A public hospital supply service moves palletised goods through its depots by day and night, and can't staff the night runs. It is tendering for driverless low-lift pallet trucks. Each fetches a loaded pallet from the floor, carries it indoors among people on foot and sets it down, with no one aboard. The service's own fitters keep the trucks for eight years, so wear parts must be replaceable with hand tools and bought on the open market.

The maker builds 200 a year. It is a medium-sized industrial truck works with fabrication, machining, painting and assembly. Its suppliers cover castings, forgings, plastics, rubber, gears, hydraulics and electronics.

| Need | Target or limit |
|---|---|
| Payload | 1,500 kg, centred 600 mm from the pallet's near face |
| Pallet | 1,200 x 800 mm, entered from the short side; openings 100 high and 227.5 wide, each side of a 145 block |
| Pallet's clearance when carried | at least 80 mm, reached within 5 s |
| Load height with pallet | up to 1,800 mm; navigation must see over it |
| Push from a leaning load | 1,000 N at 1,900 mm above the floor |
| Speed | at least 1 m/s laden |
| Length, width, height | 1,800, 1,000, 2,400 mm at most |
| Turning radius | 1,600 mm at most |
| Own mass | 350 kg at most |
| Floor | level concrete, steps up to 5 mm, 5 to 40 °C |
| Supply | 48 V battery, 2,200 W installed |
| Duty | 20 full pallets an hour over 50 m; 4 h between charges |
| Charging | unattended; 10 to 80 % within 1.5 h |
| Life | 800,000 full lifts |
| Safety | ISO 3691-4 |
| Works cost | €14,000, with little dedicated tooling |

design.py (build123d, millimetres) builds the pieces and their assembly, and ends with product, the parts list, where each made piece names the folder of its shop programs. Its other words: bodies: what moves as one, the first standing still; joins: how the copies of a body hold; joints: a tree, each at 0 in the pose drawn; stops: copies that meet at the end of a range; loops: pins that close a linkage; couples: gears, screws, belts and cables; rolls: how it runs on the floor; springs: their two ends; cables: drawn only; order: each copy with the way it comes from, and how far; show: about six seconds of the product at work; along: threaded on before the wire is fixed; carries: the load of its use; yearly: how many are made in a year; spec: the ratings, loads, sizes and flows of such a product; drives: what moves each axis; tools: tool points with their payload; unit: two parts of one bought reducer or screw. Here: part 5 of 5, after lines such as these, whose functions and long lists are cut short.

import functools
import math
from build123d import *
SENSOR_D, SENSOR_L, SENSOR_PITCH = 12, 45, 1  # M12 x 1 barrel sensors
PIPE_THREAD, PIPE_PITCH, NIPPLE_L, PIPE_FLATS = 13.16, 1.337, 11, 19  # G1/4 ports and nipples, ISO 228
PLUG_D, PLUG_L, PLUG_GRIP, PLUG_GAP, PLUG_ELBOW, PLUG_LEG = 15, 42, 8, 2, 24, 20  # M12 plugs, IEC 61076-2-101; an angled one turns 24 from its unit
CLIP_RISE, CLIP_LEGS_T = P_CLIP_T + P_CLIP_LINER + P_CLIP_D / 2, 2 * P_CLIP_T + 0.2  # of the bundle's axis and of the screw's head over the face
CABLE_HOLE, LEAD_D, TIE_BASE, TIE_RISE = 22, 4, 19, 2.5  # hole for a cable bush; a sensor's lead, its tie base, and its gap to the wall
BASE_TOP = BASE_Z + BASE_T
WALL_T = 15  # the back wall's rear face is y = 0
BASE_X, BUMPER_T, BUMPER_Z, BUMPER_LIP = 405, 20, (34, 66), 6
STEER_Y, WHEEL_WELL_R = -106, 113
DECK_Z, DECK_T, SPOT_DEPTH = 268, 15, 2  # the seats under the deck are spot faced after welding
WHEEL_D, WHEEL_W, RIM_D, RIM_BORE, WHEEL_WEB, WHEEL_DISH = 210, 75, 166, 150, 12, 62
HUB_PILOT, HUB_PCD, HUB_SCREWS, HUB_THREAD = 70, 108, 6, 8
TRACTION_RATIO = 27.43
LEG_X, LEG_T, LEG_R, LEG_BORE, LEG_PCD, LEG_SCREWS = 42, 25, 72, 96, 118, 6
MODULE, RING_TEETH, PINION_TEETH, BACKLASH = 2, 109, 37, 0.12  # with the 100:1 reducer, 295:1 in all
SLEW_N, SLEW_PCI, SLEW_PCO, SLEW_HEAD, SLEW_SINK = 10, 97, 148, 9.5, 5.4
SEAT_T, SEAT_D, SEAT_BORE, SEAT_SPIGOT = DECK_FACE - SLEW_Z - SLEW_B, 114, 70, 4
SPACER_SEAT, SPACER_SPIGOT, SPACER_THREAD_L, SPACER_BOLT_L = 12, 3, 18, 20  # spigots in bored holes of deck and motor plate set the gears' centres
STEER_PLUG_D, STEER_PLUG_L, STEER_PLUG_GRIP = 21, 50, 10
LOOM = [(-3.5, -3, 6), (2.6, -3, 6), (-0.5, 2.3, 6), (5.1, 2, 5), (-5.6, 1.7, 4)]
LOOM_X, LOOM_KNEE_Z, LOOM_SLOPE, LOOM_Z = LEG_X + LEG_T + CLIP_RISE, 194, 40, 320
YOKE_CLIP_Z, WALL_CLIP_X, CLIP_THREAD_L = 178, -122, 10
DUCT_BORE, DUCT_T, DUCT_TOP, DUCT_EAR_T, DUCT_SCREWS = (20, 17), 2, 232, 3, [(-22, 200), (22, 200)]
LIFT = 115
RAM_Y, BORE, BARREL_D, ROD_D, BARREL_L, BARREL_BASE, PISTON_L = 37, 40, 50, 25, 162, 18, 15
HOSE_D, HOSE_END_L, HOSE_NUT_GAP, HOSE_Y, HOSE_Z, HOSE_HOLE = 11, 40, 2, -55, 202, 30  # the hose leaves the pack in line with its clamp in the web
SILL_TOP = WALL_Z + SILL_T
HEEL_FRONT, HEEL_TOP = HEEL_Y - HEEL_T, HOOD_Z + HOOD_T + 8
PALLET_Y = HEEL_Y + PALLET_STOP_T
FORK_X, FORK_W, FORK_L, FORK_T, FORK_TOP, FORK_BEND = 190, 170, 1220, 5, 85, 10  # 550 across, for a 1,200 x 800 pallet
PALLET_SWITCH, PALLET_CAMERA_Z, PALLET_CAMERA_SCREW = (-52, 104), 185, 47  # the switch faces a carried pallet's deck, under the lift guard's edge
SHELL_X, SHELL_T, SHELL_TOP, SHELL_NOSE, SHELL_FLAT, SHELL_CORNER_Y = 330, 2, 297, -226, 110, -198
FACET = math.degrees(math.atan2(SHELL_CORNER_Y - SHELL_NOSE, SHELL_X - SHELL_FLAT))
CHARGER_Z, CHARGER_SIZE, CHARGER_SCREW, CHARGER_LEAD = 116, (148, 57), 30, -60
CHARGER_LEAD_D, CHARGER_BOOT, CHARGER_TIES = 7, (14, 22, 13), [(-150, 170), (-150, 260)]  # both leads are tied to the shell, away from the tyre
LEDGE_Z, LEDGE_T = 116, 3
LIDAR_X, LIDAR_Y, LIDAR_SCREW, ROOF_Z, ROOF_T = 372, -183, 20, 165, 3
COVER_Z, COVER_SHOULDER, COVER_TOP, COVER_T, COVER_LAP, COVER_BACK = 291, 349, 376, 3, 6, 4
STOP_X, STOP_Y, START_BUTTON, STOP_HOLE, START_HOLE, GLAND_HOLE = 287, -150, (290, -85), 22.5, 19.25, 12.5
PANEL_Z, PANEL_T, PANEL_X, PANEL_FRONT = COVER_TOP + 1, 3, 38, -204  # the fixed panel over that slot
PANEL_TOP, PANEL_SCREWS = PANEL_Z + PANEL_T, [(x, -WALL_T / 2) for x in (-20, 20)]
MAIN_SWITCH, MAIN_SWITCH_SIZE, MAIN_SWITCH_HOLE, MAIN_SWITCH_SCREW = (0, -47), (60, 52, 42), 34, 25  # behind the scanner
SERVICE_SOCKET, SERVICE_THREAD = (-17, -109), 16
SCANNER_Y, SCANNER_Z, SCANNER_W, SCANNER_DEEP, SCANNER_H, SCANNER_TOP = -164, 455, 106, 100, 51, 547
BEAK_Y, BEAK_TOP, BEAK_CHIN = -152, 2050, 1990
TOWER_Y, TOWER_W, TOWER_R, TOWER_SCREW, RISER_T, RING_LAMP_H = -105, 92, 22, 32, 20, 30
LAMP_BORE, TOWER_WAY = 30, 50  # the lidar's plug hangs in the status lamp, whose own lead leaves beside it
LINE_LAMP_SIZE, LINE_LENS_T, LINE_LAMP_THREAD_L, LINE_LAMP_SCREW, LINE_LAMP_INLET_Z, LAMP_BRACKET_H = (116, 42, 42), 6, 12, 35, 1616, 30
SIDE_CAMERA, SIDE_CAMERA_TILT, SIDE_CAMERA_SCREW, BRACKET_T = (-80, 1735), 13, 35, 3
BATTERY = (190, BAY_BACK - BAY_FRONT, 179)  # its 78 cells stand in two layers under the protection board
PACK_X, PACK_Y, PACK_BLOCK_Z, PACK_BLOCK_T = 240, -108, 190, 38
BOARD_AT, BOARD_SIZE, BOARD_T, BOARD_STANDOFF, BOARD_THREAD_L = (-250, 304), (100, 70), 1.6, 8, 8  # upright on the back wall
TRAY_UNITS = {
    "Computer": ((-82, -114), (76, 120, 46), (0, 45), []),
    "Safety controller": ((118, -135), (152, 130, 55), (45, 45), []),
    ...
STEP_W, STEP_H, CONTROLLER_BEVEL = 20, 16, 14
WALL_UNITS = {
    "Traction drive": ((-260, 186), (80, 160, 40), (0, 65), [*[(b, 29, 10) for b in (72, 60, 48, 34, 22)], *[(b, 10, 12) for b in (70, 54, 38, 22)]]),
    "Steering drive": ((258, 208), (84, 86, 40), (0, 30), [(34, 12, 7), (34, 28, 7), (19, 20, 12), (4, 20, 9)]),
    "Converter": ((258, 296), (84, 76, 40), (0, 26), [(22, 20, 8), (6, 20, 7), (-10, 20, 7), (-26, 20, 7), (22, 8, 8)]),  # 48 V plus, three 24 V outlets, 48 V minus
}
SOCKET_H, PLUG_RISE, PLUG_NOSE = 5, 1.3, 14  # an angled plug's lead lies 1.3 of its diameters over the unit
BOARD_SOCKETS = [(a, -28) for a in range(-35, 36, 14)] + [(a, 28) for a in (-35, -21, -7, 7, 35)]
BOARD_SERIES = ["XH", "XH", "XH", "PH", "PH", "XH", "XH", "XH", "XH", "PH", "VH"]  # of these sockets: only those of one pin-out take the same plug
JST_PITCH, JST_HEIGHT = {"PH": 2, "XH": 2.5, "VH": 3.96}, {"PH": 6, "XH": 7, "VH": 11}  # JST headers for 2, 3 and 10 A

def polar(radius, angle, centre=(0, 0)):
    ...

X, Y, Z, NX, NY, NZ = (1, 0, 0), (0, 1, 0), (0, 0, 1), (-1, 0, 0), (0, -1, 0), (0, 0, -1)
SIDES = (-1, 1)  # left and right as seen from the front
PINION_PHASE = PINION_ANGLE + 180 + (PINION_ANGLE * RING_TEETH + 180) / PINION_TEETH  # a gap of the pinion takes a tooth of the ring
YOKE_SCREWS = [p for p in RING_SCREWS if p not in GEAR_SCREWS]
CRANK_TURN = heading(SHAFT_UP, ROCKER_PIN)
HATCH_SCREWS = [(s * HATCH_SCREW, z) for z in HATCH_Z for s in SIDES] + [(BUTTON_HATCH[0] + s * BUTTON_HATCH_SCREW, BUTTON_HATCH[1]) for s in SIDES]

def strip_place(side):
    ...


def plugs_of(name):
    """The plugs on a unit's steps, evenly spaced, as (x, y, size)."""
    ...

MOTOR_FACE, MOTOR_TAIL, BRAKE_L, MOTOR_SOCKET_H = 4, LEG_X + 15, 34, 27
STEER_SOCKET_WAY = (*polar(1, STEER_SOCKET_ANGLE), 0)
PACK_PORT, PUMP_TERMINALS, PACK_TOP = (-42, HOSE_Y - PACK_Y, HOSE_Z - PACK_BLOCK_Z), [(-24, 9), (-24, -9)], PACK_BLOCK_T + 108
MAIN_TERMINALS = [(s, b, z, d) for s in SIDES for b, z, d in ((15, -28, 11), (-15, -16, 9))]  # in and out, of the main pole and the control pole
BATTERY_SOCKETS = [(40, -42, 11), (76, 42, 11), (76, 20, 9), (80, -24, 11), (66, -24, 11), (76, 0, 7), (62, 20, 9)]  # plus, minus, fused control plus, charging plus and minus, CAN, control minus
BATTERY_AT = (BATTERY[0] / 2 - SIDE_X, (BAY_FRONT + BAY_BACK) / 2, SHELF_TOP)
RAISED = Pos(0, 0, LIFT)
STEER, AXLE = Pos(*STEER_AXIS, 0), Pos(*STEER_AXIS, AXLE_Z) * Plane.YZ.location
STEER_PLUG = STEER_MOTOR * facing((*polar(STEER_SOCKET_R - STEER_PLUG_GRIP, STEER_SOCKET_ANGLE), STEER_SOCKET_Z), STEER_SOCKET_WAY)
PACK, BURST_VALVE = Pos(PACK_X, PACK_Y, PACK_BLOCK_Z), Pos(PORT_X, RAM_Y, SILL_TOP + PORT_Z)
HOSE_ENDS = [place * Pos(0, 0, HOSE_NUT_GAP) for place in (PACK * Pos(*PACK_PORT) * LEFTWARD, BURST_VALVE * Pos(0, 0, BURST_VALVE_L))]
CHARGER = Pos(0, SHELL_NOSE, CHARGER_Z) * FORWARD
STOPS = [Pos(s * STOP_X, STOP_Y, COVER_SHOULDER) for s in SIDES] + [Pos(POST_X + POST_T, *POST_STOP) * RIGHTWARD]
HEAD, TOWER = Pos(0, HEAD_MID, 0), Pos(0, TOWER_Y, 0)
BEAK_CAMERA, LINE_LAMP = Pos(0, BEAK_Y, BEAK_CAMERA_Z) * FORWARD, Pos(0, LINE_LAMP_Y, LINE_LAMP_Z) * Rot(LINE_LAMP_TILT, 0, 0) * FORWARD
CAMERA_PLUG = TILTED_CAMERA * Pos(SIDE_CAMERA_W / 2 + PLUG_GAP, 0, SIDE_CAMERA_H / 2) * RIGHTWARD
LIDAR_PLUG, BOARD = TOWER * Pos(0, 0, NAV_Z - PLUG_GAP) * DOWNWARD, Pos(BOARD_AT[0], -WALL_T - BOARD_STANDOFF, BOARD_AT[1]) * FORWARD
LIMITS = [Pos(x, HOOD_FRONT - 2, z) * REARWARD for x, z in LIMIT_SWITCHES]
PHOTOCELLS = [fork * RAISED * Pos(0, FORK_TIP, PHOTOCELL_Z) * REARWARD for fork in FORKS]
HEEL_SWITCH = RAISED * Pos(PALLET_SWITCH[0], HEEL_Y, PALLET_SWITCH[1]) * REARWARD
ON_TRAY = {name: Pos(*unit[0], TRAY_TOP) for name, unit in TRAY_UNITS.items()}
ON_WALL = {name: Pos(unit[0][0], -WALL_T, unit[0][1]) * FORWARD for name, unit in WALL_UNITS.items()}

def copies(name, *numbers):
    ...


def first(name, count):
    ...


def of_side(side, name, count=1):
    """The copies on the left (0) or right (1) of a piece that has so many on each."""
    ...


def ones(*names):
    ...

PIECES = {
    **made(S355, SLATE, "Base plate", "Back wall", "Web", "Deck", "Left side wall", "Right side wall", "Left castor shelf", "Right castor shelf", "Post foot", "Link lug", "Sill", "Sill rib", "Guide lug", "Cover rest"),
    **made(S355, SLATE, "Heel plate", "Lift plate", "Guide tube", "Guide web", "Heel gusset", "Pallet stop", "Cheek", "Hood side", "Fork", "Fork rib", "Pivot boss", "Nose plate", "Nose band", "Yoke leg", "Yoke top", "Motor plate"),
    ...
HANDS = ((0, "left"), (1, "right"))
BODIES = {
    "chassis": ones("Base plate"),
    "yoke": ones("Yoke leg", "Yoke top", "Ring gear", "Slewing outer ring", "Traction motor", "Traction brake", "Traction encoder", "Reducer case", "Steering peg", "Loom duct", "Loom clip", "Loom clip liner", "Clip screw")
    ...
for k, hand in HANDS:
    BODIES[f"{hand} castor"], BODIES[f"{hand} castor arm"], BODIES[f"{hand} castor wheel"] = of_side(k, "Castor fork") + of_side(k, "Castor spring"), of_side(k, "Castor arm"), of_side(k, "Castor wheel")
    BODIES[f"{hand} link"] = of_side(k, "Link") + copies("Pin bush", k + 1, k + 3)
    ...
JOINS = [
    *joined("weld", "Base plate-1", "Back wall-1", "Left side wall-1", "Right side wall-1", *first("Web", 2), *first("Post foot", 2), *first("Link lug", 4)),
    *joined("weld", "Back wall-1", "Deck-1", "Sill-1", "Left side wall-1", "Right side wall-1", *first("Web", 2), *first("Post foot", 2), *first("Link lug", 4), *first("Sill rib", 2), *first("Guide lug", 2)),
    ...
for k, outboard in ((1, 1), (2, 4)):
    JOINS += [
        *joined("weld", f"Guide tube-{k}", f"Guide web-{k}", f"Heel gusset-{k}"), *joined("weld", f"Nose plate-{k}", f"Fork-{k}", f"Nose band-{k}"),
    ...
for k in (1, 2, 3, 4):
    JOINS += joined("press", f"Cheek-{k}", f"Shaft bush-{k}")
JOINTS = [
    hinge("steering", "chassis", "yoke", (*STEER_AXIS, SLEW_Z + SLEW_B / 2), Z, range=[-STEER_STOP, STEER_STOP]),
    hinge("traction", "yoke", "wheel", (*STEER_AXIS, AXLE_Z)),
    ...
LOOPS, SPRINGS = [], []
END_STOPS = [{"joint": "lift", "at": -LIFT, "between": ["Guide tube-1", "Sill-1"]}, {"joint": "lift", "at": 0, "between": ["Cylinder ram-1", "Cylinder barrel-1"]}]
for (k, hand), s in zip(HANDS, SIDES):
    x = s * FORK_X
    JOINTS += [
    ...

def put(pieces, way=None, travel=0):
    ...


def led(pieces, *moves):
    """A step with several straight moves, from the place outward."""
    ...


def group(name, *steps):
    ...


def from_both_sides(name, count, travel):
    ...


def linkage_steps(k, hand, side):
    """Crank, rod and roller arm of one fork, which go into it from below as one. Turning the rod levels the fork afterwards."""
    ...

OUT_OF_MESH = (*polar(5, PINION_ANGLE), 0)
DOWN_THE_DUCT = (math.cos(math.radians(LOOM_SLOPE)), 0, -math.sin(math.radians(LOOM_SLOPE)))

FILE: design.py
ORDER = [
    put("Base plate-1"), put("Back wall-1", Y, 30), put(first("Link lug", 4), Z, 60), put(first("Web", 2), Z, 330), put(ones("Left castor shelf", "Right castor shelf"), Z, 300),
    put(ones("Left side wall", "Right side wall"), Z, 330), put(first("Post foot", 2), Z, 330), put("Deck-1", Z, 110), put("Sill-1", Y, 30), put(first("Sill rib", 2), Y, 70), put(first("Guide lug", 2), Y, 30),
    put(first("Cover rest", 2), Z, 20), put(first("Back wall bush", 3), Y, 20), put(ones("Side wall bush", "Guard inlet bush"), X, 15), put(["Side wall bush-2", "Guard inlet bush-2"], NX, 15),
    put(ones("Bundle tie", "Cable tie"), Y, 10),
    *[put([f"Castor {part}-{k}" for part in ("plate", "fork", "arm", "spring", "wheel")], NZ, 130) for k in (1, 2)], put(first("Castor screw", 8), NZ, 20),

    group("ring gear", put("Ring gear-1"), put("Steering peg-1", Z, 25), put(first("Yoke dowel", 2), NZ, 30)),  # pressed on the bench, with the bare gear on the anvil
    group("slewing ring", put(ones("Slewing inner ring", "Slewing outer ring")), put("Bearing seat-1", Z, 10), put("@ring gear", NZ, 25), put(first("Gear screw", 2), Z, 35)),
    led("@slewing ring", (0, 0, -SEAT_SPIGOT - SPOT_DEPTH - 1), (0, -260, 0)), put(first("Slewing screw", SLEW_N), Z, 35), put(first("Stop pin", 2), Z, 35),
    group("wheel drive", put("Yoke leg-1"), put("Yoke top-1", Z, 20), put(ones("Traction motor", "Traction rotor", "Traction brake", "Traction encoder", "Reducer case", "Reducer output"), NX, 200),
          put(first("Leg screw", LEG_SCREWS), X, 40), put(ones("Wheel hub", "Tyre"), NX, 110), put(first("Hub screw", HUB_SCREWS), NX, 25),
          put("Loom duct-1", DOWN_THE_DUCT, 75), put(first("Duct screw", 2), X, 15), put(ones("Loom clip", "Loom clip liner"), X, 10), put("Clip screw-1", X, 15)),
    put("@wheel drive", NZ, 240), put(first("Ring screw", len(YOKE_SCREWS)), Z, 65),  # the yoke slides up onto the ring gear's dowels, which hold it in place for the screws

    *[put(f"{name}-1", Z, 280) for name in WALL_UNITS], put(first("Wall unit screw", 6), Y, 25), put(copies("Sensor nut", 1, 2), NY, 10), put(first("Limit switch", 2), Y, 55),
    put(first("Board standoff", 4), NY, 10), put("Board-1", NY, 10), put(first("Board screw", 4), NY, 10), put("Gear guard-1", Y, 70), put(first("Gear guard screw", 4), Y, 15),
    group("cylinder", put(ones("Cylinder barrel", "Cylinder ram")), put("Burst valve-1", Z, 15)), put("@cylinder", Y, 60), put("Barrel screw-1", NZ, 40), put("Hose end-2", Z, 15),
    put("Power pack-1", Z, 270), put(of_side(1, "Bay screw", 2), X, 25), led("Hose end-1", (-NIPPLE_L, 0, 0), (0, -240, 0)), led("Hose clamp-1", (20, 0, 0), (0, -240, 0)),
    group("steering gear", put("Motor plate-1"), put(first("Motor spacer", 3), Z, 10), put(copies("Spacer screw", 4, 5, 6), NZ, 25), put(ones("Steering motor", "Steering shaft"), NZ, 55),
          put(first("Steering motor screw", 4), Z, 60), put("Key-1", (*polar(1, PINION_PHASE), 0), 6), put("Pinion-1", Z, 50), put("Pinion washer-1", Z, 15), put("Pinion screw-1", Z, 35)),
    led("@steering gear", (0, 0, -SPACER_SPIGOT - SPOT_DEPTH - 0.5), OUT_OF_MESH, (0, -180, 0)), put(first("Spacer screw", 3), Z, 25),
    led("Steering plug-1", [(STEER_PLUG_GRIP + 2) * c for c in STEER_SOCKET_WAY], (40, 0, 0), (0, -220, 0)),

    *[step for (k, hand), s in zip(HANDS, SIDES) for step in linkage_steps(k, hand, s)],
    group("fork frame", put("Heel plate-1"), put("Lift plate-1", NY, 20), put(first("Guide web", 2) + first("Heel gusset", 2), NY, 60), put(first("Guide tube", 2), NY, 60), put(first("Cheek", 4), NY, 110), put(first("Hood side", 2), NY, 110),
          put(first("Fork", 2), Y, 20), put("Pallet stop-1", NZ, 60), put(first("Fork rib", 4), NZ, 60), put(first("Pivot boss", 4), NZ, 40), put(first("Nose plate", 2), Y, 20), put(first("Nose band", 2), NZ, 40),
          put(copies("Guide bush", 1, 2), NZ, 35), put(copies("Guide bush", 3, 4), Z, 50), put(copies("Shaft bush", 1, 3), X, 20), put(copies("Shaft bush", 2, 4), NX, 20),
          put(first("Heel bush", 2), Y, 20), led(["Bundle tie-2", "Cable tie-2"], (0, -6, 0), (0, 0, -130)), led("Gusset tie-1", (0, -3, 0), (70, 0, 0), (0, -110, 0)), put(copies("Cable tie", *range(3, 13)), NZ, 70),
          put(copies("Sensor nut", 3, 4), NZ, 40), put("Sensor nut-5", NY, 10), put(first("Photocell", 2) + ones("Pallet switch"), Y, 55), put("Pallet camera-1", NY, 80), put(first("Pallet camera screw", 2), Y, 25),
          *[put(f"@{hand} linkage", NZ, 160) for _, hand in HANDS], put("Cross shaft-1", X, 530), put(first("Crank pin", 2), (0, *polar(1, CRANK_TURN + 180)), 70),
          *from_both_sides("Pivot pin", 1, 185), put(first("Boss pin", 2), NZ, 35)),
    put("@fork frame", Y, 160), put(first("Guide bar", 2), Z, 350), *from_both_sides("Guide pin", 1, 60), put("Ram screw-1", Z, 35),
    *from_both_sides("Anchor pin", 1, 200), *from_both_sides("Keeper screw", 1, 170),
    group("lift guard", put("Lift guard-1"), put("Lift guard lid-1", Z, 10)), put("@lift guard", Y, 130), put(first("Lift guard screw", 4), Y, 15),

    put(first("Tray mount", 4), Z, 15),
    group("tray", put("Tray-1"), put(ones(*TRAY_UNITS), Z, 10), put(first("Tray unit screw", 2 * len(TRAY_UNITS)), NZ, 15), put("Tray bush-1", Z, 15)),
    put("@tray", Z, 100), put(first("Tray nut", 4), Z, 12), put(["Loom clip-2", "Loom clip liner-2"], Z, 60), put("Clip screw-2", NY, 15), put(first("Cover pillar", 4), Z, 40),
    group("centre panel", put("Centre panel-1"), put("Main switch-1", NZ, 35), put(first("Main switch screw", 2), Z, 15), put(ones("Gland", "Service socket"), Z, 20), put(ones("Gland nut", "Service socket nut"), NZ, 20)),
    put("@centre panel", Z, 60), put(first("Panel screw", 2), Z, 15), put(ones("Left scanner leg", "Right scanner leg"), Z, 10), put(first("Pillar screw", 4), Z, 20), put("Stand tie-1", NY, 30),
    group("scanner", put("Safety scanner-1"), put("Scanner shelf-1", NZ, 10), put(first("Scanner screw", 2), NZ, 30)),
    put("@scanner", Z, 80), *from_both_sides("Stand screw", 3, 15),

    group("beak", put("Beak-1"), put(first("Clinch nut", 4), NZ, 5)), group("head front", put("Head front-1"), put(copies("Clinch nut", 5, 6), Y, 5)),
    group("camera strip", put("Camera strip-1"), put(copies("Clinch nut", 7, 8), NX, 5)),
    group("navigation lidar", put(ones("Navigation lidar", "Lidar window", "Lidar cap")), put("Lidar plug-1", NZ, 15)),
    group("side camera", put(ones("Side camera", "Side camera glass", "Side camera lid")), put("Camera plug-1", (0, *polar(1, SIDE_CAMERA_TILT)), 15)),
    group("guard", put("Head back-1"), *[put(strip, NY, 60) for strip in ones("Arch strip", "Bar strip", "Window strip") + ["@camera strip"] + first("Lining", 2)], put("@head front", NY, 10),
          put("@beak", NY, 10), *from_both_sides("Beak cheek", 1, 10), put("Post-1", NX, 10), put(first("Rung", 2), NY, 80), put("Button post-1", X, 10), put(first("Trunking", 2), Y, 40),
          put("Lidar riser-1", Z, 80), put("Status lamp-1", Z, 60), put("@navigation lidar", Z, 80), put(first("Tower screw", 4), Z, 75),
          put("Beak camera-1", NY, 30), put(first("Beak camera screw", 2), NY, 15), put(first("Crossbar screw", 2), NY, 10),
          put("Lamp bush-1", NY, 15), put("Lamp bracket-1", NY, 10), put(first("Lamp bracket screw", 2), NY, 15), put(ones("Line lamp", "Line lens"), NY, 50), *from_both_sides("Line lamp screw", 1, 15),
          put("Camera bush-1", X, 15), put("Camera bracket-1", X, 10), put(first("Bracket screw", 2), X, 12), put("@side camera", X, 15), put(first("Side camera screw", 2), NX, 15),
          put(["Stop button body-3", "Stop button head-3"], X, 45), put(first("Hatch", 2) + ones("Button hatch"), Y, 10), put(first("Hatch screw", len(HATCH_SCREWS)), Y, 10)),
    put("@guard", Z, 280), put(first("Post shim", 2), NY, 120), *from_both_sides("Post screw", 4, 25),

    group("shell", put("Shell-1"), put(ones("Left ledge", "Right ledge"), NY, 30), put(first("Lidar roof", 2), NY, 90), put(first("Corner lidar", 2), NY, 90), put(first("Lidar screw", 4), NZ, 15),
          put(first("Light strip", 2), NY, 15), *[put(of_side(k, "Strip screw", 2), (*polar(1, 90 + s * FACET), 0), 12) for (k, _), s in zip(HANDS, SIDES)],
          put(ones("Charging block") + first("Charging pad", 2), NY, 15), put(first("Charger screw", 2), Y, 12), put(first("Shell tie", 2), Y, 15)),
    put("Bumper edge-1", NY, 290), led("@shell", (0, 0, 10), (0, -290, 0)), *from_both_sides("Shell screw", 2, 12),
    put("Battery-1", Z, 270), put(of_side(0, "Bay screw", 2), NX, 25),  # last, so that it comes out with only the cover off
    group("cover", put("Cover-1"), *[put([f"Stop button body-{k}", f"Stop button head-{k}"], Z, 40) for k in (1, 2)], put(first("Stop button nut", 2), NZ, 40),
          put("Start button-1", Z, 35), put("Start button nut-1", NZ, 35)),
    put("@cover", NY, 260), put(first("Cover screw", 2), Z, 15),  # its three buttons are plugged in from the open top as it slides home
]


# ---------------------------------------------------------------- hose and cables
def outlet(place, point, way):
    """Where a lead leaves a unit, and which way."""
    return (place * Pos(*point)).position, (place * Pos(*way)).position - place.position


def tray_outlet(name, a, b, d, way=None):
    top = TRAY_UNITS[name][1][2]
    if way is None:
        return outlet(ON_TRAY[name], (a, b, top + SOCKET_H), Z)
    return outlet(ON_TRAY[name], (*polar(PLUG_NOSE, way, (a, b)), top + PLUG_RISE * d), (*polar(1, way), 0))


HERE = Pos(0, 0, 0)

OUTLETS = {
    **{name: [tray_outlet(name, *socket) for socket in unit[3]] + [outlet(ON_TRAY[name], (a, b, STEP_H + plug[2]), Z) for a, b, plug in plugs_of(name)] for name, unit in TRAY_UNITS.items()},
    **{name: [outlet(ON_WALL[name], (way * (size[0] / 2 + SOCKET_H), b, off), (way, 0, 0)) for b, off, _ in sockets]
       for name, ((x, _), size, _, sockets) in WALL_UNITS.items() for way in [-math.copysign(1, x)]},
    "Battery": [outlet(Pos(*BATTERY_AT), (a, b, BATTERY[2] + SOCKET_H), Z) for a, b, _ in BATTERY_SOCKETS],
    "Board": [outlet(BOARD, (a, b, BOARD_T + JST_HEIGHT[series]), Z) for (a, b), series in zip(BOARD_SOCKETS, BOARD_SERIES)],
    "Main switch": [outlet(Pos(*MAIN_SWITCH, PANEL_Z), (s * (MAIN_SWITCH_SIZE[0] / 2 + 3), b, z), (s, 0, 0)) for s, b, z, _ in MAIN_TERMINALS],
    "Service socket": [outlet(Pos(*SERVICE_SOCKET, PANEL_TOP), (0, 0, -16), NZ)],
    "Wheel drive": [outlet(AXLE, at, Y) for at in (*[(a, 46.5, LOOM_X + b) for a, b, _ in LOOM[:3]], (0, 22, MOTOR_TAIL + BRAKE_L + 6), (*polar(38, 115), MOTOR_TAIL + 22))],  # in the loom's order
    "Steering motor": [outlet(STEER_PLUG, (0, 0, STEER_PLUG_L), Z)],
    "Power pack": [outlet(PACK, at, Z) for at in (*[(a, b, PACK_TOP + SOCKET_H) for a, b in PUMP_TERMINALS], (0, -66, PACK_BLOCK_T / 2 + 15))],
    "Hose end": [outlet(place, (0, 0, HOSE_END_L), Z) for place in HOSE_ENDS],
    "Charging block": [outlet(CHARGER, (CHARGER_LEAD - CHARGER_BOOT[0] / 2, s * (CHARGER_LEAD_D + 0.1) / 2, -SHELL_T - TIE_RISE - CHARGER_LEAD_D / 2), NX) for s in SIDES],
    "Stop button": [outlet(place, (*polar(9.5, way), -22), (*polar(1, way), 0)) for place, way in zip(STOPS, (-30, -150, 0))],
    "Start button": [outlet(Pos(*START_BUTTON, COVER_SHOULDER), (0, 0, -30), NZ)],
    "Bumper edge": [outlet(HERE, (BASE_X + BUMPER_T / 2, -WALL_T, BASE_TOP - 4), Y)],
    "Safety scanner": [outlet(Pos(0, SCANNER_Y, SCANNER_Z), (0, SCANNER_DEEP / 2 + SOCKET_H, 22), Y)],
    "Corner lidar": [outlet(Pos(s * LIDAR_X, LIDAR_Y, LEDGE_Z), (*polar(14, 90 + 45 * s, (-16 * s, 16)), 14), (*polar(1, 90 + 45 * s), 0)) for s in SIDES],
    "Light strip": [outlet(strip_place(s), (0, 0, 0), NZ) for s in SIDES],
    "Sensor": [outlet(place, (0, 0, -SENSOR_L), NZ) for place in (*LIMITS, *PHOTOCELLS, HEEL_SWITCH)],
    "Pallet camera": [outlet(RAISED, (-55, HEEL_FRONT - 12, PALLET_CAMERA_Z), NX)],
    "Navigation lidar": [outlet(LIDAR_PLUG, (0, 0, PLUG_L), Z)],
    "Status lamp": [outlet(TOWER, (LAMP_BORE / 2 + 4, 0, BEAK_TOP + RISER_T), NZ)],
    "Beak camera": [outlet(BEAK_CAMERA, (-22, 0, -24), NZ)],
    "Side camera": [outlet(CAMERA_PLUG, (PLUG_LEG, 0, PLUG_ELBOW - PLUG_GAP), X)],
    "Line lamp": [outlet(LINE_LAMP, (0, -LINE_LAMP_SIZE[1] / 2, 0), NY)],
}
CABLE_BEND = 3.5  # bend radius over diameter


def cable(d, start, *route, on="chassis", finish="black rubber", radius=None):
    """Straight runs and round bends between two ends, each (unit, outlet, length of its run).

    A name among the corners is the body that holds the cable from there on; corners after "slack" hang free.
    """
    def end(unit, number, run):
        point, way = OUTLETS[unit][number]
        return [point, point + way * run]

    corners = []
    for item in [*end(*start), *route[:-1], *reversed(end(*route[-1]))]:
        if isinstance(item, str):
            on = item
        else:
            corners.append((on, Vector(item)))
    ways = [(b - a).normalized() for (_, a), (_, b) in zip(corners, corners[1:])]
    through = [(*corners[0], ways[0])]
    for (body, corner), before, after in zip(corners[1:], ways, ways[1:]):
        reach = (radius or CABLE_BEND * d) * math.tan(math.radians(before.get_angle(after)) / 2)
        through += [(body, corner - before * reach, before), (body, corner + after * reach, after)] if reach > 0.5 else [(body, corner, after)]
    through.append((*corners[-1], ways[-1]))
    return {"d": d, "finish": finish, "through": [[body, list(point), list(way)] for body, point, way in through if body != "slack"]}


def loom_lead(k, run, lead_in, past_clip, *route, **more):
    """Lead k of the wheel drive, at its own place in the bundle from the yoke's clip to past_clip beyond the back wall's. It twists between the two clips."""
    across, out, d = LOOM[k]
    y, knee, slope = STEER_Y + across, LOOM_KNEE_Z + out * math.tan(math.radians(45 - LOOM_SLOPE / 2)), math.tan(math.radians(LOOM_SLOPE))
    wall, z, mouth = out - WALL_T - CLIP_RISE, LOOM_Z - across, (DUCT_TOP - LOOM_KNEE_Z) / slope
    return cable(d, ("Wheel drive", k, run), *[(LOOM_X + out, y, height) for height in lead_in], (LOOM_X + out, y, knee), (LOOM_X + out - mouth, y, knee + mouth * slope),
                 "slack", (out, y, knee + LOOM_X * slope), "chassis", (out, y, z), (out, wall, z), (WALL_CLIP_X - past_clip, wall, z), *route, on="yoke", radius=CABLE_BEND * LOOM[0][2], **more)


# Rails
#   48 V, 80 A: battery > fuse > main switch > contactor > distribution block > traction drive (26 A, 80 A peak), steering drive (6 A, 9 A peak), pump (22 A, 50 A at its start).
#     The precharge unit lies across the contactor, and fills the drives' capacitors with 1 A at most before it closes.
#   48 V, 10 A: battery's control outlet > second pole of the main switch > converter > the control outlet's minus.
#   Charging, 20 A: the pads reach the cells through the battery's own relay, by a lead for each pole that bears the contacts' 40 A.
#   24 V, 8 A: converter > safety controller with all that it feeds (4.2 A), board (0.8 A) and computer (1.6 A), which feeds lidar and cameras through their leads.
#   24 V, 2 A, safe: an output of the safety controller > board > pump relay and lowering valve, which have no other supply. It is on only while the forks are to move.
#   Each pole and each traction phase is a single core of its own: 7 across is 10 mm2 (battery, charging), 6 is 6 mm2 (traction, pump, control supply), 4 is 2.5 mm2 (steering drive).
# Who works what
#   Traction drive: traction motor, its encoder and its brake. Steering drive: steering motor and its absolute encoder, in one lead. Their logic runs on 24 V from the safety controller.
#   Safety controller, in: three stop buttons, bumper edge, safety scanner, two corner lidars, two fork tips, wheel speed, steering angle, the contactor's mirror contact, start button (reset).
#     Out: contactor coil, precharge relay, brake (through the traction drive's terminal), safe stop and safe torque off of the drives, safe 24 V. Its gateway links the CAN of drives and battery to the computer's Ethernet.
#     Scanner, lidars and fork tips stop the drives, close the brake and cut the safe 24 V. Stop buttons and bumper also drop the contactor, and need a reset.
#     The fields follow speed and steering; at 1.2 m/s they reach 1.3 m, and the brake alone stops the laden truck in 0.83. Forks first, the speed is held to 0.3 m/s.
#     Service socket: a pendant, whose own 24 V opens the brake of a dead truck for towing.
#   Board, in: forks up, forks down, pallet switch; out: pump relay, lowering valve, marker lamps, line lamp, status lamp, sounder.
#   Computer: navigation lidar, beak, side and pallet cameras; CAN to the board.
# The wheel drive's five leads are made for torsion, and twist over the 350 between their two clips
CABLES = [
    cable(HOSE_D, ("Hose end", 0, 66), ("Hose end", 1, 44)),  # hose: power pack to cylinder
    cable(7, ("Battery", 0, 18), (-168, -202, 341), ("Fuse holder", 0, 5), finish="red rubber"),  # battery plus to fuse
    cable(7, ("Fuse holder", 1, 30), (-49, -123, 355), (-71, -36, 361), ("Main switch", 0, 6), finish="red rubber"),  # fuse to main switch
    cable(7, ("Main switch", 2, 23), ("Contactor", 0, 22), finish="red rubber"),  # main switch to contactor
    cable(7, ("Contactor", 1, 13), (100, -44, 369), ("Terminal block", 4, 38), finish="red rubber"),  # contactor to distribution block
    cable(7, ("Battery", 1, 13), (-95, -81, 368), (-1, -82, 361), (39, -100, 352), (61, -59, 358), ("Terminal block", 1, 6)),  # battery minus to distribution block
    cable(6, ("Terminal block", 5, 21), (28, -81, 357), (-38, -81, 340), (-38, -36, 331), (-134, -45, 332), (-186, -50, 244), ("Traction drive", 3, 14), finish="red rubber"),  # traction drive's plus
    cable(6, ("Terminal block", 0, 22), (35, -80, 348), (-23, -79, 328), (-33, -41, 324), (-114, -42, 324), (-132, -49, 324), (-164, -49, 264), ("Traction drive", 4, 14)),  # traction drive's minus
    cable(6, ("Terminal block", 6, 30), (140, -76, 365), ("Power pack", 0, 22), finish="red rubber"),  # pump motor's plus
    cable(6, ("Terminal block", 2, 37), ("Power pack", 1, 22)),  # pump motor's minus
    cable(4, ("Terminal block", 7, 17), (175, -42, 341), (186, -24, 274), ("Steering drive", 0, 10), finish="red rubber"),  # steering drive's plus
    cable(4, ("Terminal block", 3, 28), (167, -62, 352), ("Steering drive", 1, 12)),  # steering drive's minus
    cable(7, ("Charging block", 0, 43), (-152.5, -212.5, 112.5), (-152.5, -212.5, 279), (-152, -202, 334), ("Battery", 4, 26), finish="red rubber"),  # charging plus
    cable(7, ("Charging block", 1, 43), (-145.5, -213.4, 119.5), (-145.5, -213.4, 328), ("Battery", 3, 31)),  # charging minus
    cable(6, ("Battery", 2, 24), (-66, -67, 368), ("Main switch", 1, 16)),  # control supply to main switch
    cable(6, ("Main switch", 3, 5), (142, -25, 359), ("Converter", 0, 17)),  # main switch to converter
    cable(6, ("Battery", 6, 16), (-114, -108, 368), (14, -94, 367), (70, -35, 369), (163, -29, 365), ("Converter", 4, 12)),  # converter's minus
    cable(4, ("Precharge unit", 0, 27), (59, -87, 367), ("Contactor", 3, 27)),  # precharge, across the contactor
    loom_lead(0, 10, [], 19, (-160, -51, 318), ("Traction drive", 0, 33), finish="orange rubber"),  # traction motor, U
    loom_lead(1, 10, [], 21, ("Traction drive", 2, 18), finish="orange rubber"),  # traction motor, V
    loom_lead(2, 10, [], 12, (-150, -19, 318), (-184, -27, 264), ("Traction drive", 1, 18), finish="orange rubber"),  # traction motor, W
    loom_lead(3, 20, [160], 20, ("Traction drive", 6, 21)),  # traction encoder
    loom_lead(4, 10, [164], 23, (-191, -25, 281), ("Traction drive", 5, 17)),  # brake
    cable(8, ("Steering motor", 0, 27), ("Steering drive", 2, 53), finish="orange rubber"),  # steering motor and encoder
    cable(5, ("Converter", 1, 22), (178, -54, 364), ("Safety controller", 18, 11)),  # 24 V to the safety controller
    cable(5, ("Converter", 2, 20), (178, -21, 342), (81, -22, 342), (-1, -44, 303), (-69, -31, 349), (-160, -44, 340), ("Board", 10, 24)),  # 24 V to the board
    cable(5, ("Converter", 3, 13), (163, -58, 347), (82, -64, 347), (62, -64, 361), (-44, -146, 365), ("Computer", 0, 23)),  # 24 V to the computer
    cable(4, ("Board", 6, 28), ("Computer", 6, 18)),  # CAN between board and computer
    cable(4, ("Computer", 1, 25), (5, -174, 362), ("Safety controller", 3, 13)),  # Ethernet between computer and safety controller
    cable(4, ("Battery", 5, 9), (-110, -158, 353), ("Safety controller", 2, 18)),  # battery's CAN
    cable(5, ("Safety controller", 6, 23), (-7, -98, 358), (-67, -48, 352), (-129, -48, 310), ("Traction drive", 7, 10)),  # 24 V, CAN, safe stop and brake, traction
    cable(4, ("Safety controller", 7, 22), (-25, -82, 327), (-41, -48, 321), (-126, -48, 306), ("Traction drive", 8, 12)),  # wheel speed
    cable(4, ("Safety controller", 16, 20), (177, -78, 341), (184, -65, 335), (184, -55, 250), ("Steering drive", 3, 11)),  # 24 V, CAN, safe torque off and steering angle
    cable(4, ("Safety controller", 19, 8), (179, -66, 350), ("Contactor", 2, 21)),  # contactor's coil and mirror contact
    cable(4, ("Safety controller", 1, 17), ("Precharge unit", 1, 17)),  # precharge relay
    cable(4, ("Safety controller", 9, 21), (7, -91, 350), (-131, -50, 353), ("Board", 3, 16)),  # safe 24 V for pump relay and lowering valve
    cable(4, ("Service socket", 0, 18), (101, -137, 368), ("Safety controller", 14, 27)),  # service socket
    cable(4, ("Stop button", 0, 8), (-263, -196, 335), (7, -214, 339), ("Safety controller", 0, 19)),  # left stop button
    cable(4, ("Stop button", 1, 16), (266, -172, 258), (228, -178, 258), (228, -178, 293), (226, -202, 302), (213, -202, 342), ("Safety controller", 10, 21)),  # right stop button
    cable(4, ("Start button", 0, 17), (270, -70, 305), (261, -57, 339), (195, -48, 349), ("Safety controller", 11, 26)),  # start button
    cable(4, ("Stop button", 2, 4), (352, -29, 1490), (352, -29, 348), (341, -33, 326), (341, -47, 264), (306, -47, 264), (311, -48, 340), (192, -48, 341), (192, -138, 351), ("Safety controller", 12, 17)),  # post stop button
    cable(4, ("Bumper edge", 0, 12), (322, 30, 66), (300, 6, 80), (300, -22, 80), (298, -66, 131), (266, -198, 210), (231, -200, 338), ("Safety controller", 13, 18)),  # bumper edge
    cable(5, ("Safety scanner", 0, 20), (0, -89, 351), ("Safety controller", 5, 19)),  # safety scanner
    cable(4, ("Corner lidar", 0, 11), (-338, -38, 140), (-309, -38, 140), (-307, -60, 153), (-153, -64, 240), (-108, -49, 357), (-74, -71, 358), (-50, -118, 363), ("Safety controller", 4, 13)),  # left corner lidar
    cable(4, ("Corner lidar", 1, 11), (338, -38, 140), (318, -38, 140), (253, -62, 164), (189, -57, 246), (188, -57, 353), ("Safety controller", 15, 20)),  # right corner lidar
    cable(4, ("Light strip", 0, 14), (-126, -199, 328), (-123, -64, 326), ("Board", 0, 29)),  # left marker lamp
    cable(4, ("Light strip", 1, 19), (192, -208, 309), (20, -207, 330), (-40, -82, 351), (-108, -68, 354), ("Board", 5, 13)),  # right marker lamp
    cable(4, ("Power pack", 2, 13), (239, -199, 241), (196, -208, 315), (-38, -215, 336), (-124, -207, 332), (-124, -60, 332), (-188, -57, 294), ("Board", 4, 14)),  # pump relay and lowering valve
    cable(4, ("Sensor", 0, 17), ("Board", 1, 31)),  # forks down
    cable(4, ("Sensor", 1, 17), ("Board", 2, 15)),  # forks up
    cable(4, ("Sensor", 2, 14), (-114.5, 1186, 175), (-114.5, 1020, 175), (-134, 950, 190.5), (-134, 240, 190.5), (-138, 135, 150), (-138, 95.5, 150), (-142, 95.5, 215), (-142, 95.5, 242), "slack", (-142, 95.5, 262), (-144, 4.5, 262), "chassis", (-144, 4.5, 174), (-144, 4.5, 87), (-144, -27, 87), (-135, -40, 303), (-106, -48, 317), (-37, -48, 326), (-33, -88, 338), ("Safety controller", 8, 17), on="forks"),  # left fork tip
    cable(4, ("Sensor", 3, 7), (114.5, 1186, 175), (114.5, 1020, 175), (134, 950, 190.5), (134, 240, 190.5), (138, 135, 150), (138, 95.5, 150), (138, 95.5, 242), "slack", (138, 95.5, 262), (140, 4.5, 262), "chassis", (140, 4.5, 174), (140, 4.5, 87), (140, -27, 87), (185, -29, 273), (181, -52, 340), (189, -83, 349), ("Safety controller", 17, 12), on="forks"),  # right fork tip
    cable(4, ("Sensor", 4, 15), (-52, 55, 252), (-52, 95.5, 252), (-82, 95.5, 220), (-134, 95.5, 220), (-134, 95.5, 242), "slack", (-134, 95.5, 262), (-136, 4.5, 262), "chassis", (-136, 4.5, 174), (-136, 4.5, 87), (-136, -26, 87), (-138, -36, 146), (-214, -36, 269), ("Board", 7, 25), on="forks"),  # pallet switch
    cable(4, ("Pallet camera", 0, 16), (-71, 86, 216), (-94, 95.5, 216), (-138, 95.5, 216), (-138, 95.5, 242), "slack", (-138, 95.5, 262), (-140, 4.5, 262), "chassis", (-140, 4.5, 174), (-140, 4.5, 87), (-140, -37, 87), (-131, -57, 358), ("Computer", 5, 17), on="forks"),  # pallet camera
    cable(5, ("Navigation lidar", 0, 34), (-15, -40, 2008), (-49, -30, 1745), (-49, -22, 1588), (-349, -22, 1545), (-352, -22, 1490), (-352, -22, 348), (-341, -26, 326), (-341, -40, 264), (-311, -40, 264), (-260, -45, 312), (-241, -42, 343), (-126, -57, 364), ("Computer", 3, 20)),  # navigation lidar
    cable(4, ("Beak camera", 0, 76), (-49, -46, 1766), (-49, -46, 1589), (-352, -29, 1548), (-352, -29, 1490), (-352, -29, 348), (-341, -33, 326), (-341, -47, 264), (-308, -47, 264), (-253, -47, 341), (-130, -60, 359), ("Computer", 2, 15)),  # beak camera
    cable(4, ("Side camera", 0, 18), (47, -31, 1715), (47, -31, 1660), (25, -34, 1566), (-344, -13, 1550), (-352, -15, 1490), (-352, -15, 348), (-341, -19, 326), (-341, -33, 264), (-316, -33, 264), (-212, -46, 341), (-122, -49, 361), ("Computer", 4, 23)),  # side camera
    cable(4, ("Status lamp", 0, 44), (24, -24, 2016), (49, -15, 1860), (49, -15, 1589), (350, -15, 1543), (352, -15, 1490), (352, -15, 348), (341, -19, 326), (341, -33, 264), (305, -33, 264), (314, -41, 338), (110, -43, 349), (53, -28, 338), (-6, -24, 306), (-205, -44, 310), ("Board", 9, 24)),  # status lamp
    cable(4, ("Line lamp", 0, 22), (0, -38, 1616), (41, -22, 1583), (350, -22, 1548), (352, -22, 1490), (352, -22, 348), (341, -26, 326), (341, -40, 264), (311, -40, 264), (303, -59, 253), (210, -58, 255), (195, -31, 271), (173, -20, 337), (89, -20, 337), (7, -33, 306), (-224, -43, 318), ("Board", 8, 26)),  # line lamp
]

PAYLOAD_KG, LOAD_CENTRE = 1500, 600
TURN_PER_METRE = 360000 / (math.pi * WHEEL_D)
product = {
    "name": "Driverless low-lift pallet truck",
    "yearly": 200,
    "pieces": PIECES,
    "bodies": BODIES,
    "joins": JOINS,
    "joints": JOINTS,
    "loops": LOOPS,
    "stops": END_STOPS,
    "springs": SPRINGS,
    "couples": [
        {"follows": "steering pinion", "drive": "steering", "ratio": -RING_TEETH / PINION_TEETH, "between": ["Pinion-1", "Ring gear-1"]},
        {"follows": "traction rotor", "drive": "traction", "ratio": TRACTION_RATIO, "between": ["Traction rotor-1", "Reducer output-1"], "unit": True},
    ],
    "drives": [
        {"joint": "steering", "by": ["Steering motor-1", "Steering shaft-1"], "rated": 160, "peak": 240, "speed": 61},  # 0.64 N m x 295 x 0.85; its drive is limited to 9 A
        {"joint": "traction", "by": ["Traction motor-1", "Traction rotor-1"], "rated": 78, "peak": 235, "speed": 656, "brake": True},  # 3.18 N m x 27.43 x 0.9; 1.2 m/s
        # The 800 W pack gives 165 bar at 2.3 l/min and relieves at 180; the full load with friction takes 157.
        {"joint": "lift", "by": ["Cylinder barrel-1", "Cylinder ram-1"], "rated": 20700, "peak": 22600, "speed": 30, "brake": True},  # the brake is a check valve
    ],
    "tools": [{"on": "Fork-1", "at": [0, PALLET_Y + LOAD_CENTRE, FORK_TOP + LIFT], "payload_kg": PAYLOAD_KG}],
    "rolls": {"along": list(NY), "driven_by": "traction",
              "wheels": [["traction", "Tyre-1"], *[[f"{hand} castor wheel", f"Castor wheel-{k + 1}"] for k, hand in HANDS], *[[f"{hand} roller", f"Roller tread-{k + 1}"] for k, hand in HANDS]]},
    "carries": [{"on": first("Fork", 2), "newtons": 9.81 * PAYLOAD_KG}],
    "cables": CABLES,
    "order": ORDER,
    "show": [
        {"move": {"lift": -LIFT}, "seconds": 1.1},
        {"move": {"traction": -0.6 * TURN_PER_METRE}, "seconds": 2, "steady": True},
        {"move": {"lift": 0}, "seconds": 1.1},
        {"move": {"steering": 70}, "seconds": 0.7},
        {"move": {"steering": 0}, "seconds": 0.7},
        {"move": {"traction": 0}, "seconds": 1.1},
    ],
    "spec": {"size": [850, 1627, 2179], "grams": 300000, "volts": 48, "watts": 2200,
             "flows": [{"of": "oil", "bar": 180, "bore": 4, "in": list((HOSE_ENDS[1] * Pos(0, 0, HOSE_END_L - 2)).position), "out": [0, RAM_Y, SILL_TOP + BARREL_BASE + BORE]}]},  # from the hose into the cylinder
}
